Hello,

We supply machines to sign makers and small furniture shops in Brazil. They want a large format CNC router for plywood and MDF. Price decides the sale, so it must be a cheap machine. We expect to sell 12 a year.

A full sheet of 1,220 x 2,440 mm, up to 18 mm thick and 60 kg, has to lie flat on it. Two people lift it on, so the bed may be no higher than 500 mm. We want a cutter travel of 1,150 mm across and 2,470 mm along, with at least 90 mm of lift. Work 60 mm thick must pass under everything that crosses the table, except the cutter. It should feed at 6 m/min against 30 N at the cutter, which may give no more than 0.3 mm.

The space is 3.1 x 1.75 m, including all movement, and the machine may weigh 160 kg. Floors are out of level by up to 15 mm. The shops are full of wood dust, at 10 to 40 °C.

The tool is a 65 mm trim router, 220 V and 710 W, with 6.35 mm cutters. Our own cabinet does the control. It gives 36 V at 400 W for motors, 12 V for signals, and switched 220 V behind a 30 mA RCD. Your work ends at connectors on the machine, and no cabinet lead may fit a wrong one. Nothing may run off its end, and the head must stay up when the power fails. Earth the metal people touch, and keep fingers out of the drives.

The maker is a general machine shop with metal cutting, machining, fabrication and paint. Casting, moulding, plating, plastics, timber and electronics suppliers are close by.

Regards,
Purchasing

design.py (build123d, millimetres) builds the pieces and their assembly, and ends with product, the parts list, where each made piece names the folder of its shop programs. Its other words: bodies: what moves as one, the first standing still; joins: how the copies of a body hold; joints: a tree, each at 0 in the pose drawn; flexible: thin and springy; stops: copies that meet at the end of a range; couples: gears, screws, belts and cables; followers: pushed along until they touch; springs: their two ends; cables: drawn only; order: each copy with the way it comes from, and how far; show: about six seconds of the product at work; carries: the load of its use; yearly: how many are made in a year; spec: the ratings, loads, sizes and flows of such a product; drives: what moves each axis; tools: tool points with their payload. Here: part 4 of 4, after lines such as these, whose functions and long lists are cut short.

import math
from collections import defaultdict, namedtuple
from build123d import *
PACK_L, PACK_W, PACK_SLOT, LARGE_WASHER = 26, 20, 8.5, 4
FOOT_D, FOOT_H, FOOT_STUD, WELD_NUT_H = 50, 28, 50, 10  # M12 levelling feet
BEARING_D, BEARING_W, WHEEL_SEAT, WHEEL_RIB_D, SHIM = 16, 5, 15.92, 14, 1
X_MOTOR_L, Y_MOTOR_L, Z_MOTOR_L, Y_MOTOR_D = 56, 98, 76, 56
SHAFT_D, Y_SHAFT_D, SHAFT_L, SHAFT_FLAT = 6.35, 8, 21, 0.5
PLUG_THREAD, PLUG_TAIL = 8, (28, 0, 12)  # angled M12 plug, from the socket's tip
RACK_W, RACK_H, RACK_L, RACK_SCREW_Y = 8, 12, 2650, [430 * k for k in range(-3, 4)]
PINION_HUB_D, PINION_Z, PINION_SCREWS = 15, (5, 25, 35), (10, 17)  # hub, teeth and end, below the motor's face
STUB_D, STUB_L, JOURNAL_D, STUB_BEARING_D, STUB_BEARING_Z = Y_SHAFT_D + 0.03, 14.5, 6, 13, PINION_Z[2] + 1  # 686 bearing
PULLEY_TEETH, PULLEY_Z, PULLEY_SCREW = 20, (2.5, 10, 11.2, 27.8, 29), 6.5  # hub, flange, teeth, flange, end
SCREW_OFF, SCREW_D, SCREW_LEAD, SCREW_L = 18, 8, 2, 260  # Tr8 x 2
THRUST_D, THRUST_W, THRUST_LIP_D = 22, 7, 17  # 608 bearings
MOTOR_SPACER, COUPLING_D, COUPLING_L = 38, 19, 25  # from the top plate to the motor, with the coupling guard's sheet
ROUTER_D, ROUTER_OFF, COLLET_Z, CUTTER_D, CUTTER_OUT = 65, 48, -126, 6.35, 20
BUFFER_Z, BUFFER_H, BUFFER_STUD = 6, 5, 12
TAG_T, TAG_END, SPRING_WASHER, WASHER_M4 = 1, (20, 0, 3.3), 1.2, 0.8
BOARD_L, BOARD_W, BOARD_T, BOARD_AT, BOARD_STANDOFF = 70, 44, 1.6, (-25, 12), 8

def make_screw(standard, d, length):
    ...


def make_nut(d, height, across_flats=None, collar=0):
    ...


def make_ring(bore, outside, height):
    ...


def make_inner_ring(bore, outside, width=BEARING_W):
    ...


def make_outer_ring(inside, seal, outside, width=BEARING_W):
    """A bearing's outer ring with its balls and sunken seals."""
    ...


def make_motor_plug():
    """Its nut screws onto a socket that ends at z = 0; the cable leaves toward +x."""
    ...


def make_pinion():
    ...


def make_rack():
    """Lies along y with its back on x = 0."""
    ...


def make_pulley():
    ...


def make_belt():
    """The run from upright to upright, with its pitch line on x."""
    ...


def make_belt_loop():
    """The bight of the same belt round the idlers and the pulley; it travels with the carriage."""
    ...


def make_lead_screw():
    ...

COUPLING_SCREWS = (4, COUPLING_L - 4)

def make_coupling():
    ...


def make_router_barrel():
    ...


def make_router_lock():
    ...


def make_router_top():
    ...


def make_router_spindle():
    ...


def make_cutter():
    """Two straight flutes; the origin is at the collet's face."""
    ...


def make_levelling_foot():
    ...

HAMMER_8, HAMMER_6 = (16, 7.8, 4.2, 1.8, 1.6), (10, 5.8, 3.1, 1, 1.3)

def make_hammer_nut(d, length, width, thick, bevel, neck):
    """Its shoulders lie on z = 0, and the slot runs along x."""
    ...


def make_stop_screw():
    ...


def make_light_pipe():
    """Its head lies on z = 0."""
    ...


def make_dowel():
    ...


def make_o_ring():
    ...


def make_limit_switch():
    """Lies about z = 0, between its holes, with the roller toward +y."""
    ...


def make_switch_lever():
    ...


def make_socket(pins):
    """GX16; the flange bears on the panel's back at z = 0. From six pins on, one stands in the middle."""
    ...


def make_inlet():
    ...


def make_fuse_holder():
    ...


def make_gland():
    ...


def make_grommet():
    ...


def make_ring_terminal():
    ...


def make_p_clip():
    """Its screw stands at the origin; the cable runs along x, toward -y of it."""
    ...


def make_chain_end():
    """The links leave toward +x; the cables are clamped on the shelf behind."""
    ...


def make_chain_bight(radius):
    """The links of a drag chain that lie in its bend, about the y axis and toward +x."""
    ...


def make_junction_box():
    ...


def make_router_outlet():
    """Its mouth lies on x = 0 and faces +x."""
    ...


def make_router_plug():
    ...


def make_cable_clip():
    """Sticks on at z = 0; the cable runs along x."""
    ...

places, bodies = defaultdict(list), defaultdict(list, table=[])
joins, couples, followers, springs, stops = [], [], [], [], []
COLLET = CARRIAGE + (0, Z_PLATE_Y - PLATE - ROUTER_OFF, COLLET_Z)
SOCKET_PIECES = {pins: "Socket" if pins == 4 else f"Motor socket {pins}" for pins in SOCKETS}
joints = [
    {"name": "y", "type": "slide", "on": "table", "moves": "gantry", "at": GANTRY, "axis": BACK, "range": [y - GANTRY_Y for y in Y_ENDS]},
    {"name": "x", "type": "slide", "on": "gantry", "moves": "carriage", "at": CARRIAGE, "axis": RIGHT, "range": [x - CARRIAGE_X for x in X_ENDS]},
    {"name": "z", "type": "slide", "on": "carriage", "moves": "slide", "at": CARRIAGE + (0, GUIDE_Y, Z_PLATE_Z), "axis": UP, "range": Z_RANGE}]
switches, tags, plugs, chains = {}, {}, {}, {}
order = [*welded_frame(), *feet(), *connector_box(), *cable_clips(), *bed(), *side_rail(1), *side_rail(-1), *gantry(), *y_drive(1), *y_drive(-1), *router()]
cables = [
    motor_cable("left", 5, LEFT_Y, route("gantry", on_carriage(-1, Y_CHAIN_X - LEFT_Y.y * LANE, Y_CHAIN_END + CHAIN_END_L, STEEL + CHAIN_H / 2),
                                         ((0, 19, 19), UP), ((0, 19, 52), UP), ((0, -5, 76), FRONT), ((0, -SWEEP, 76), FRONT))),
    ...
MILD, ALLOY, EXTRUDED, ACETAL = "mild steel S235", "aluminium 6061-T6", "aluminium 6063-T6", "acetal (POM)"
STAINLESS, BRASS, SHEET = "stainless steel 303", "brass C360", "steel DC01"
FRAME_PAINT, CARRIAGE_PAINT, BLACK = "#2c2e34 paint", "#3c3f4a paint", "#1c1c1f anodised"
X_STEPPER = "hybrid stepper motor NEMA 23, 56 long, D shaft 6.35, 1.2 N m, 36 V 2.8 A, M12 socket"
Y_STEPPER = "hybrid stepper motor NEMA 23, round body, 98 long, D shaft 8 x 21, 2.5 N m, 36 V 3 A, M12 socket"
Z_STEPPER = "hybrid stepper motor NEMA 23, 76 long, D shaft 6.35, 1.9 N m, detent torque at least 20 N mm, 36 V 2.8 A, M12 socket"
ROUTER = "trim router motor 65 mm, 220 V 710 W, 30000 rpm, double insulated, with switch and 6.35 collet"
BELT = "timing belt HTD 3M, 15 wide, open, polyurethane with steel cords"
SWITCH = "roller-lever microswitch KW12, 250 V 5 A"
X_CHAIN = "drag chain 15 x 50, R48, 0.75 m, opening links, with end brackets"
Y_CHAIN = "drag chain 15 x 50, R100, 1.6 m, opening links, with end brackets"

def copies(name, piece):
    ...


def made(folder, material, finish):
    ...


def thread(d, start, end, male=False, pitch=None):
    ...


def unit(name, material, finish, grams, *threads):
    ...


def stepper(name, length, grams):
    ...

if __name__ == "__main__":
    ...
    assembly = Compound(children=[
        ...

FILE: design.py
        *copies("Motor plug", make_motor_plug()),  # Motor plug
        *copies("Rack", make_rack()),  # Rack
        *copies("Pinion", make_pinion()),  # Pinion
        *copies("Pulley", make_pulley()),  # Pulley
        *copies("Belt", make_belt()),  # Belt
        *copies("Belt loop", make_belt_loop()),  # Belt loop
        *copies("Lead screw", make_lead_screw()),  # Lead screw
        *copies("Coupling", make_coupling()),  # Coupling
        *copies("Router barrel", make_router_barrel()),  # Router barrel
        *copies("Router top", make_router_top()),  # Router top
        *copies("Router lock", make_router_lock()),  # Router lock
        *copies("Router spindle", make_router_spindle()),  # Router spindle
        *copies("Cutter", make_cutter()),  # Cutter
        *copies("625 outer ring", make_outer_ring(8.6, 12.6, BEARING_D)),  # 625 outer ring
        *copies("625 inner ring", make_inner_ring(5, 8.5)),  # 625 inner ring
        *copies("608 outer ring", make_outer_ring(12.6, 17.8, THRUST_D, THRUST_W)),  # 608 outer ring
        *copies("608 inner ring", make_inner_ring(SCREW_D, 12.5, THRUST_W)),  # 608 inner ring
        *copies("686 outer ring", make_outer_ring(8.3, 10.8, STUB_BEARING_D)),  # 686 outer ring
        *copies("686 inner ring", make_inner_ring(JOURNAL_D, 8.2)),  # 686 inner ring
        *copies("Levelling foot", make_levelling_foot()),  # Levelling foot
        *copies("Weld nut M12", make_nut(12, WELD_NUT_H, 19)),  # Weld nut M12
        *copies("Hammer nut 8", make_hammer_nut(5, *HAMMER_8)),  # Hammer nut 8
        *copies("Hammer nut 8 M4", make_hammer_nut(4, *HAMMER_8)),  # Hammer nut 8 M4
        *copies("Hammer nut 6", make_hammer_nut(5, *HAMMER_6)),  # Hammer nut 6
        *copies("Stop screw", make_stop_screw()),  # Stop screw
        *copies("Thin nut M4", make_nut(4, 2)),  # Thin nut M4
        *copies("Dowel", make_dowel()),  # Dowel
        *copies("O-ring", make_o_ring()),  # O-ring
        *copies("Washer M8", make_ring(8.4, 23, LARGE_WASHER)),  # Washer M8
        *copies("Wheel shim", make_ring(5.1, 10, SHIM)),  # Wheel shim
        *copies("Spring washer M4", make_ring(4.1, 7, SPRING_WASHER)),  # Spring washer M4
        *copies("Limit switch", make_limit_switch()),  # Limit switch
        *copies("Switch lever", make_switch_lever()),  # Switch lever
        *copies("Socket", make_socket(4)),  # Socket
        *copies("Motor socket 5", make_socket(5)),  # Motor socket 5
        *copies("Motor socket 6", make_socket(6)),  # Motor socket 6
        *copies("Motor socket 7", make_socket(7)),  # Motor socket 7
        *copies("Motor socket 8", make_socket(8)),  # Motor socket 8
        *copies("Socket nut", make_nut(16, 2, 18)),  # Socket nut
        *copies("Mains inlet", make_inlet()),  # Mains inlet
        *copies("Gland", make_gland()),  # Gland
        *copies("Fuse holder", make_fuse_holder()),  # Fuse holder

        *copies("Fuse nut", make_nut(12, 3, 15)),  # Fuse nut
        *copies("Light pipe", make_light_pipe()),  # Light pipe
        *copies("Grommet", make_grommet()),  # Grommet
        *copies("Gland nut", make_nut(12, 5)),  # Gland nut
        *copies("Earth terminal", make_ring_terminal()),  # Earth terminal
        *copies("Cable clip", make_cable_clip()),  # Cable clip
        *copies("P-clip", make_p_clip()),  # P-clip
        *copies("Y chain end", make_chain_end()),  # Y chain end
        *copies("Y chain bight", make_chain_bight(chains["y"].radius)),  # Y chain bight
        *copies("X chain end", make_chain_end()),  # X chain end
        *copies("X chain bight", make_chain_bight(chains["x"].radius)),  # X chain bight
        *copies("Junction box", make_junction_box()),  # Junction box
        *copies("Router outlet", make_router_outlet()),  # Router outlet
        *copies("Router plug", make_router_plug()),  # Router plug
        *copies("Standoff M3x8", make_ring(3, 4.2, BOARD_STANDOFF)),  # Standoff M3x8
        *copies("Washer M4", make_ring(4.3, 9, WASHER_M4)),  # Washer M4
        *copies("Washer M5", make_ring(5.3, 10, SHIM)),  # Washer M5
        *copies("Lock nut M4", make_nut(4, 3.2, collar=1.8)),  # Lock nut M4
        *copies("Lock nut M5", make_nut(5, 4.7, collar=1.5)),  # Lock nut M5
        *copies("Nut M3", make_nut(3, 2.4)),  # Nut M3
        *copies("Nut M4", make_nut(4, 3.2)),  # Nut M4
        *copies("Nut M12", make_nut(12, 10.8)),  # Nut M12
        *copies("Button screw M4x8", make_screw("ISO7380", 4, 8)),  # Button screw M4x8
        *copies("Button screw M4x10", make_screw("ISO7380", 4, 10)),  # Button screw M4x10
        *copies("Button screw M4x12", make_screw("ISO7380", 4, 12)),  # Button screw M4x12
        *copies("Button screw M5x10", make_screw("ISO7380", 5, 10)),  # Button screw M5x10
        *copies("Button screw M5x12", make_screw("ISO7380", 5, 12)),  # Button screw M5x12
        *copies("Button screw M5x14", make_screw("ISO7380", 5, 14)),  # Button screw M5x14
        *copies("Button screw M5x20", make_screw("ISO7380", 5, 20)),  # Button screw M5x20
        *copies("Button screw M5x35", make_screw("ISO7380", 5, 35)),  # Button screw M5x35
        *copies("Button screw M5x50", make_screw("ISO7380", 5, 50)),  # Button screw M5x50
        *copies("Button screw M6x20", make_screw("ISO7380", 6, 20)),  # Button screw M6x20
        *copies("Button screw M8x25", make_screw("ISO7380", 8, 25)),  # Button screw M8x25
        *copies("Cap screw M2x10", make_screw("ISO4762", 2, 10)),  # Cap screw M2x10
        *copies("Cap screw M3x6", make_screw("ISO4762", 3, 6)),  # Cap screw M3x6
        *copies("Cap screw M4x10", make_screw("ISO4762", 4, 10)),  # Cap screw M4x10
        *copies("Cap screw M4x16", make_screw("ISO4762", 4, 16)),  # Cap screw M4x16
        *copies("Cap screw M4x25", make_screw("ISO4762", 4, 25)),  # Cap screw M4x25
        *copies("Cap screw M4x30", make_screw("ISO4762", 4, 30)),  # Cap screw M4x30
        *copies("Cap screw M5x20", make_screw("ISO4762", 5, 20)),  # Cap screw M5x20
        *copies("Cap screw M5x25", make_screw("ISO4762", 5, 25)),  # Cap screw M5x25
        *copies("Cap screw M5x50", make_screw("ISO4762", 5, 50)),  # Cap screw M5x50
        *copies("Cap screw M5x70", make_screw("ISO4762", 5, 70)),  # Cap screw M5x70
        *copies("Cap screw M5x75", make_screw("ISO4762", 5, 75)),  # Cap screw M5x75
        *copies("Countersunk screw M3x10", make_screw("ISO10642", 3, 10)),  # Countersunk screw M3x10
        *copies("Countersunk screw M4x16", make_screw("ISO10642", 4, 16)),  # Countersunk screw M4x16
        *copies("Countersunk screw M5x20", make_screw("ISO10642", 5, 20)),  # Countersunk screw M5x20
        *copies("Hex bolt M5x14", make_screw("ISO4017", 5, 14)),  # Hex bolt M5x14
        *copies("Set screw M3x3", make_screw("ISO4026", 3, 3)),  # Set screw M3x3
        *copies("Set screw M4x4", make_screw("ISO4026", 4, 4)),  # Set screw M4x4
        *copies("Set screw M4x12", make_screw("ISO4026", 4, 12)),  # Set screw M4x12
        *copies("Brass-tipped set screw M3x3", make_screw("ISO4026", 3, 3)),  # Brass-tipped set screw M3x3
        *copies("Tapping screw 3.5x9.5", make_screw("TAPPING", 3.5, 9.5)),  # Tapping screw 3.5x9.5
        *copies("Tapping screw 4.8x13", make_screw("TAPPING", 4.8, 13)),  # Tapping screw 4.8x13
    ])

product = {
    "name": "Three-axis CNC router, travel 1150 x 2470",
    "yearly": 12,
    "pieces": {
        "Post": made("post", MILD, FRAME_PAINT),
        "Side member": made("side_member", MILD, FRAME_PAINT),
        "End member": made("end_member", MILD, FRAME_PAINT),
        "Stretcher": made("stretcher", MILD, FRAME_PAINT),
        "Bearer": made("bearer", MILD, FRAME_PAINT),
        "Tie": made("tie", MILD, FRAME_PAINT),
        "Rail prop": made("rail_prop", MILD, FRAME_PAINT),
        "Saddle": made("saddle", MILD, FRAME_PAINT),
        "Post cap": made("post_cap", MILD, FRAME_PAINT),
        "Rail shim": made("rail_shim", "stainless steel 304", "stainless steel"),
        "Rail end plate": made("rail_end_plate", MILD, FRAME_PAINT),
        "Foot plate": made("foot_plate", MILD, FRAME_PAINT),
        "Trough arm": made("trough_arm", MILD, FRAME_PAINT),
        "Chain trough": made("chain_trough", MILD, FRAME_PAINT),
        "Bed": made("bed", "MDF", "white paint"),  # board that is bought faced with white melamine, its edges raw
        "Rail": made("rail", EXTRUDED, "aluminium"),
        "Beam": made("beam", EXTRUDED, "aluminium"),
        "Z guide": made("z_guide", EXTRUDED, BLACK),
        "Wheel": made("wheel", ACETAL, "black plastic"),
        "Rail wheel": made("rail_wheel", ACETAL, "black plastic"),
        "Idler": made("idler", ACETAL, "white plastic"),
        "Y spacer": made("y_spacer", ALLOY, "aluminium"),
        "X spacer": made("x_spacer", ALLOY, "aluminium"),
        "Middle spacer": made("middle_spacer", ALLOY, "aluminium"),
        "Z spacer": made("z_spacer", ALLOY, "aluminium"),
        "Idler spacer": made("idler_spacer", ALLOY, "aluminium"),
        "Motor spacer": made("motor_spacer", ALLOY, BLACK),
        "Y eccentric": made("y_eccentric", STAINLESS, "stainless steel"),
        "X eccentric": made("x_eccentric", STAINLESS, "stainless steel"),
        "Z eccentric": made("z_eccentric", STAINLESS, "stainless steel"),
        "Right carriage plate": made("right_carriage_plate", MILD, CARRIAGE_PAINT),
        "Left carriage plate": made("left_carriage_plate", MILD, CARRIAGE_PAINT),
        "Right swing plate": made("right_swing_plate", MILD, CARRIAGE_PAINT),
        "Left swing plate": made("left_swing_plate", MILD, CARRIAGE_PAINT),
        "Right upright": made("right_upright", MILD, CARRIAGE_PAINT),
        "Left upright": made("left_upright", MILD, CARRIAGE_PAINT),
        "Yoke": made("yoke", ALLOY, BLACK),
        "Pinion guard": made("pinion_guard", ALLOY, BLACK),
        "Pinion stub": made("pinion_stub", STAINLESS, "stainless steel"),
        "Pulley guard": made("pulley_guard", SHEET, FRAME_PAINT),
        "Belt guard": made("belt_guard", SHEET, FRAME_PAINT),
        "Coupling guard": made("coupling_guard", SHEET, FRAME_PAINT),
        "Pivot bush": made("pivot_bush", BRASS, "brass"),
        "Mesh spring": made("mesh_spring", "spring steel", "blackened steel"),
        "Motor cap": made("motor_cap", ACETAL, "white plastic"),
        "Front plate": made("front_plate", ALLOY, BLACK),
        "Back plate": made("back_plate", ALLOY, "aluminium"),
        "Motor deck": made("motor_deck", ALLOY, "aluminium"),
        "Belt jaw": made("belt_jaw", ALLOY, "aluminium"),
        "Z top plate": made("z_top_plate", ALLOY, BLACK),
        "Z foot plate": made("z_foot_plate", ALLOY, "aluminium"),
        "Z plate": made("z_plate", ALLOY, "aluminium"),
        "Nut block": made("nut_block", ACETAL, "black plastic"),
        "Lock collar": made("lock_collar", BRASS, "brass"),
        "Router clamp": made("router_clamp", ALLOY, "aluminium"),
        "Stop block": made("stop_block", ALLOY, "aluminium"),
        "Switch plate": made("switch_plate", ALLOY, "aluminium"),
        "Trip dog": made("trip_dog", ALLOY, "aluminium"),
        "Cable tray": made("cable_tray", EXTRUDED, "aluminium"),
        "Cable bracket": made("cable_bracket", EXTRUDED, "aluminium"),
        "Cable clamp": made("cable_clamp", ACETAL, "black plastic"),
        "Connector box": made("connector_box", SHEET, FRAME_PAINT),
        "Box wall": made("box_wall", SHEET, FRAME_PAINT),
        "Inlet wall": made("inlet_wall", SHEET, FRAME_PAINT),
        "Box lid": made("box_lid", SHEET, FRAME_PAINT),
        "Lid gasket": made("lid_gasket", "foam", "black rubber"),
        "Limit board": made("limit_board", "FR4", "green plastic"),
        "Y motor": stepper(Y_STEPPER, Y_MOTOR_L, 1270),
        "Y motor shaft": unit(Y_STEPPER, STAINLESS, "ground steel", 20),
        "X motor": stepper(X_STEPPER, X_MOTOR_L, 690),
        "X motor shaft": unit(X_STEPPER, STAINLESS, "ground steel", 10),
        "Z motor": stepper(Z_STEPPER, Z_MOTOR_L, 1040),
        "Z motor shaft": unit(Z_STEPPER, STAINLESS, "ground steel", 10),
        "Motor plug": unit("angled cable plug M12, A-coded, 4 poles, screened, 4 A", "pa6", "black plastic", 12,
                           thread(12, (0, 0, -PLUG_THREAD), (0, 0, 0), pitch=1)),
        "Rack": unit("gear rack module 1, 8 x 12 x 2650, tapped M4", "steel C45", "blackened steel", 1800,
                     *[thread(4, (0, y, 0), (6.5, y, 0)) for y in RACK_SCREW_Y]),
        "Pinion": unit("spur pinion module 1, 16 teeth, 10 wide, 30 long, bore 8 H7, hardened", "steel C45", "blackened steel", 31,
                       *[thread(4, (-PINION_HUB_D / 2, 0, z), (-Y_SHAFT_D / 2, 0, z)) for z in PINION_SCREWS]),
        "Pulley": unit("timing pulley HTD 3M, 20 teeth, 15 mm belt, bore 6.35", "aluminium 6061", "aluminium", 15,
                       thread(3, (-7, 0, PULLEY_SCREW), (-SHAFT_D / 2, 0, PULLEY_SCREW))),
        "Belt": unit(BELT, "rubber", "white plastic", 50) | {"flexible": True},
        "Belt loop": unit(BELT, "rubber", "white plastic", 6) | {"flexible": True},
        "Lead screw": unit("lead screw Tr8 x 2, 260 long", "stainless steel 304", "rolled steel", 85,
                           thread(SCREW_D, (0, 0, 0), (0, 0, SCREW_L), True, SCREW_LEAD)),
        "Coupling": unit("beam coupling 19 x 25, bores 6.35 and 8", "aluminium 6061", BLACK, 14,
                         *[thread(4, (-COUPLING_D / 2, 0, z), (-d / 2, 0, z)) for d, z in zip((SCREW_D, SHAFT_D), COUPLING_SCREWS)]),
        "Router barrel": unit(ROUTER, "die-cast aluminium", "aluminium", 1150),
        "Router top": unit(ROUTER, "pa6", "black plastic", 190),
        "Router lock": unit(ROUTER, "pa6", "dark grey plastic", 8),
        "Router spindle": unit(ROUTER, "steel", "blackened steel", 70),
        "Cutter": unit("straight router cutter 6.35, two flutes, 45 long", "hardened tool steel", "ground steel", 10),
        "625 outer ring": {"bought": "BEARING 625"},
        "625 inner ring": {"bought": "BEARING 625"},
        "608 outer ring": {"bought": "BEARING 608"},
        "608 inner ring": {"bought": "BEARING 608"},
        "686 outer ring": {"bought": "BEARING 686"},
        "686 inner ring": {"bought": "BEARING 686"},
        "Levelling foot": unit("machine foot, swivelling, stud M12 x 50, 50 mm pad, 450 kg", "zinc steel", "black plastic", 84,
                               thread(12, (0, 0, FOOT_H), (0, 0, FOOT_H + FOOT_STUD), True)),
        "Weld nut M12": unit("weld nut DIN 929 M12, unplated", MILD, "steel", 15, thread(12, (0, 0, 0), (0, 0, WELD_NUT_H))),
        "Hammer nut 8": unit("hammer nut for profile 30, slot 8, M5, steel", "mild steel", "zinc steel", 3.6, thread(5, (0, 0, 1.6), (0, 0, -4.2))),
        "Hammer nut 8 M4": unit("hammer nut for profile 30, slot 8, M4, steel", "mild steel", "zinc steel", 3.8, thread(4, (0, 0, 1.6), (0, 0, -4.2))),
        "Hammer nut 6": unit("hammer nut for profile 20, slot 6, M5, steel", "mild steel", "zinc steel", 1, thread(5, (0, 0, 1.3), (0, 0, -3.1))),
        "Stop screw": unit("stop screw M4 x 12, knurled head 10 with a 3 mm urethane pad", "mild steel", "blackened steel", 2.6,
                           thread(4, (0, 0, 0), (0, 0, -BUFFER_STUD), True)),
        "Thin nut M4": {"bought": "ISO4035 M4"},
        "Dowel": {"bought": "ISO2338 5x16"},
        "O-ring": {"bought": "ORING 56x1.5"},
        "Washer M8": unit("heavy clamping washer DIN 6340 M8, 23 x 4, hardened", "steel C45", "blackened steel", 11),
        "Wheel shim": unit("precision shim 10 x 5 x 1 for V-wheels", "mild steel", "steel", 0.5),
        "Spring washer M4": unit("spring washer DIN 7980 M4, 4.1 x 7 x 1.2", "spring steel", "zinc steel", 0.2),
        "Limit switch": unit(SWITCH, "pbt", "black plastic", 1.6),
        "Switch lever": unit(SWITCH, "stainless steel 304", "stainless steel", 0.4),
        **{piece: unit(f"GX aviation connector, 16 mm panel socket, {pins} pins, 125 V, 5 A", "zinc alloy, nickel plated", "nickel", 12,
                       thread(16, (0, 0, 0), (0, 0, 11.5), True, 1)) for pins, piece in SOCKET_PIECES.items()},
        "Socket nut": unit("panel nut M16 x 1", "brass, nickel plated", "nickel", 1.4, thread(16, (0, 0, 0), (0, 0, 2), pitch=1)),
        "Mains inlet": unit("IEC appliance inlet C14, 10 A, screwed, 4.8 mm tabs", "pa6", "black plastic", 12),
        "Gland": unit("nylon dome cable gland M12 x 1.5 for 3 to 6.5 mm", "pa6", "black plastic", 4, thread(12, (0, 0, 0), (0, 0, -7), True, 1.5)),
        "Fuse holder": unit("panel fuse holder 5 x 20 with slow fuse 5 A, 250 V", "pa6", "black plastic", 5, thread(12, (0, 0, 0), (0, 0, -10), True, 1)),
        "Fuse nut": unit("fuse holder nut M12 x 1, nylon", "pa6", "black plastic", 0.3, thread(12, (0, 0, 0), (0, 0, 3), pitch=1)),
        "Light pipe": unit("rigid light pipe 4 x 53, front-mounted, head 7", "polycarbonate", "clear", 0.9),
        "Grommet": unit("cable bush, bore 6.2, for hole 8.5 in 4 mm plate", "rubber", "black rubber", 0.4),
        "Gland nut": unit("gland locknut M12 x 1.5, nylon", "pa6", "black plastic", 1, thread(12, (0, 0, 0), (0, 0, 5), pitch=1.5)),
        "Earth terminal": unit("earth ring terminal M4, crimped, 4 mm2", "copper, tinned", "tin", 1.8),
        "Cable clip": unit("self-adhesive cable clip, 4 mm", "pa6", "black plastic", 0.6),
        "P-clip": unit("screw-down nylon cable clip, P form, for 6 mm cable", "pa6", "black plastic", 0.5),
        "Y chain end": unit(Y_CHAIN, "pa6", "black plastic", 20),
        "Y chain bight": unit(Y_CHAIN, "pa6", "black plastic", 620),
        "X chain end": unit(X_CHAIN, "pa6", "black plastic", 20),
        "X chain bight": unit(X_CHAIN, "pa6", "black plastic", 290),
        "Junction box": unit("junction box 64 x 22 x 20 with mounting ears, cable seals and five terminals, IP54", "abs", "light grey plastic", 22),
        "Router outlet": unit("surface outlet for a flat two-pin plug, with cord grip, 250 V 10 A", "pa6", "black plastic", 28),
        "Router plug": unit("moulded two-pin plug of the router's cord, 250 V 10 A", "pvc", "black plastic", 20),
        "Standoff M3x8": {"bought": "STANDOFF M3x8"},
        "Washer M4": {"bought": "ISO7089 M4"},
        "Washer M5": {"bought": "ISO7089 M5"},
        "Lock nut M4": {"bought": "ISO10511 M4"},
        "Lock nut M5": {"bought": "ISO7040 M5"},
        "Nut M3": {"bought": "ISO4032 M3"},
        "Nut M4": {"bought": "ISO4032 M4"},
        "Nut M12": {"bought": "ISO4032 M12"},
        "Button screw M4x8": {"bought": "ISO7380 M4x8", "finish": "blackened steel"},
        "Button screw M4x10": {"bought": "ISO7380 M4x10", "finish": "blackened steel"},
        "Button screw M4x12": {"bought": "ISO7380 M4x12", "finish": "blackened steel"},
        "Button screw M5x10": {"bought": "ISO7380 M5x10", "finish": "blackened steel"},
        "Button screw M5x12": {"bought": "ISO7380 M5x12", "finish": "blackened steel"},
        "Button screw M5x14": {"bought": "ISO7380 M5x14", "finish": "blackened steel"},
        "Button screw M5x20": {"bought": "ISO7380 M5x20", "finish": "blackened steel"},
        "Button screw M5x35": {"bought": "ISO7380 M5x35", "finish": "blackened steel"},
        "Button screw M5x50": {"bought": "ISO7380 M5x50", "finish": "blackened steel"},
        "Button screw M6x20": {"bought": "ISO7380 M6x20", "finish": "blackened steel"},
        "Button screw M8x25": {"bought": "ISO7380 M8x25", "finish": "blackened steel"},
        "Cap screw M2x10": {"bought": "ISO4762 M2x10", "finish": "blackened steel"},
        "Cap screw M3x6": {"bought": "ISO4762 M3x6", "finish": "blackened steel"},
        "Cap screw M4x10": {"bought": "ISO4762 M4x10", "finish": "blackened steel"},
        "Cap screw M4x16": {"bought": "ISO4762 M4x16", "finish": "blackened steel"},
        "Cap screw M4x25": {"bought": "ISO4762 M4x25", "finish": "blackened steel"},
        "Cap screw M4x30": {"bought": "ISO4762 M4x30", "finish": "blackened steel"},
        "Cap screw M5x20": {"bought": "ISO4762 M5x20", "finish": "blackened steel"},
        "Cap screw M5x25": {"bought": "ISO4762 M5x25"},
        "Cap screw M5x50": {"bought": "ISO4762 M5x50", "finish": "blackened steel"},
        "Cap screw M5x70": {"bought": "ISO4762 M5x70", "finish": "blackened steel"},
        "Cap screw M5x75": {"bought": "ISO4762 M5x75", "finish": "blackened steel"},
        "Countersunk screw M3x10": {"bought": "ISO10642 M3x10", "finish": "blackened steel"},
        "Countersunk screw M4x16": {"bought": "ISO10642 M4x16", "finish": "blackened steel"},
        "Countersunk screw M5x20": {"bought": "ISO10642 M5x20", "finish": "blackened steel"},
        "Hex bolt M5x14": {"bought": "ISO4017 M5x14"},
        "Set screw M3x3": {"bought": "ISO4026 M3x3"},
        "Set screw M4x4": {"bought": "ISO4026 M4x4"},
        "Set screw M4x12": {"bought": "ISO4026 M4x12"},
        "Brass-tipped set screw M3x3": unit("brass-tipped grub screw M3 x 3", "steel", "blackened steel", 0.15, thread(3, (0, 0, 0), (0, 0, -3), True)),
        "Tapping screw 3.5x9.5": {"bought": "TAPPING 3.5x9.5"},
        "Tapping screw 4.8x13": {"bought": "TAPPING 4.8x13"},
    },
    "bodies": bodies,
    "joins": joins,
    "joints": joints,
    "stops": stops,
    "couples": couples,
    "followers": followers,
    "springs": springs,
    # Steppers work at half their holding torque. Y: 2 x 1.2 N m at radius 8. X: 0.6 N m at radius 9.55. Z: 0.5 N m on Tr8 x 2.
    "drives": [
        # Both Y motors step together, and the rating is that of the pair; only the right one is named
        {"joint": "y", "by": ["Y motor-1", "Y motor shaft-1"], "rated": 300, "peak": 600, "speed": 100},
        {"joint": "x", "by": ["X motor-1", "X motor shaft-1"], "rated": 60, "peak": 120, "speed": 100},
        {"joint": "z", "by": ["Z motor-1", "Z motor shaft-1"], "rated": 300, "peak": 600, "speed": 20},
        {"joint": "spindle", "by": ["Router barrel-1", "Router spindle-1"], "rated": 0.15, "peak": 0.3, "speed": 180000}],
    "tools": [{"on": "Cutter-1", "at": COLLET - (0, 0, CUTTER_OUT), "payload_kg": 3}],  # a cutting force of 30 N, not a weight
    "carries": [{"on": ["Bed-1"], "newtons": 600}],  # one sheet
    "cables": cables,
    "order": order,
    "show": [
        {"move": {"x": 0, "y": -600, "z": 40, "spindle": 720}, "seconds": 1},
        {"move": {"z": -30, "spindle": 1440}, "seconds": 0.6},
        {"move": {"x": -990, "spindle": 2880}, "seconds": 1.2},
        {"move": {"y": 1400, "spindle": 4680}, "seconds": 1.6},
        {"move": {"x": 0, "spindle": 6120}, "seconds": 1.2},
        {"move": {"y": -600, "spindle": 7920}, "seconds": 1.6},
        {"move": {"z": 60, "spindle": 8640}, "seconds": 0.6}],
    "spec": {"volts": 36, "watts": 400,  # the drives' supply; the cabinet also feeds 12 V to the switches and 220 V to the router
             "grams": 140000},  # an estimate from stock weights, without the control cabinet
}
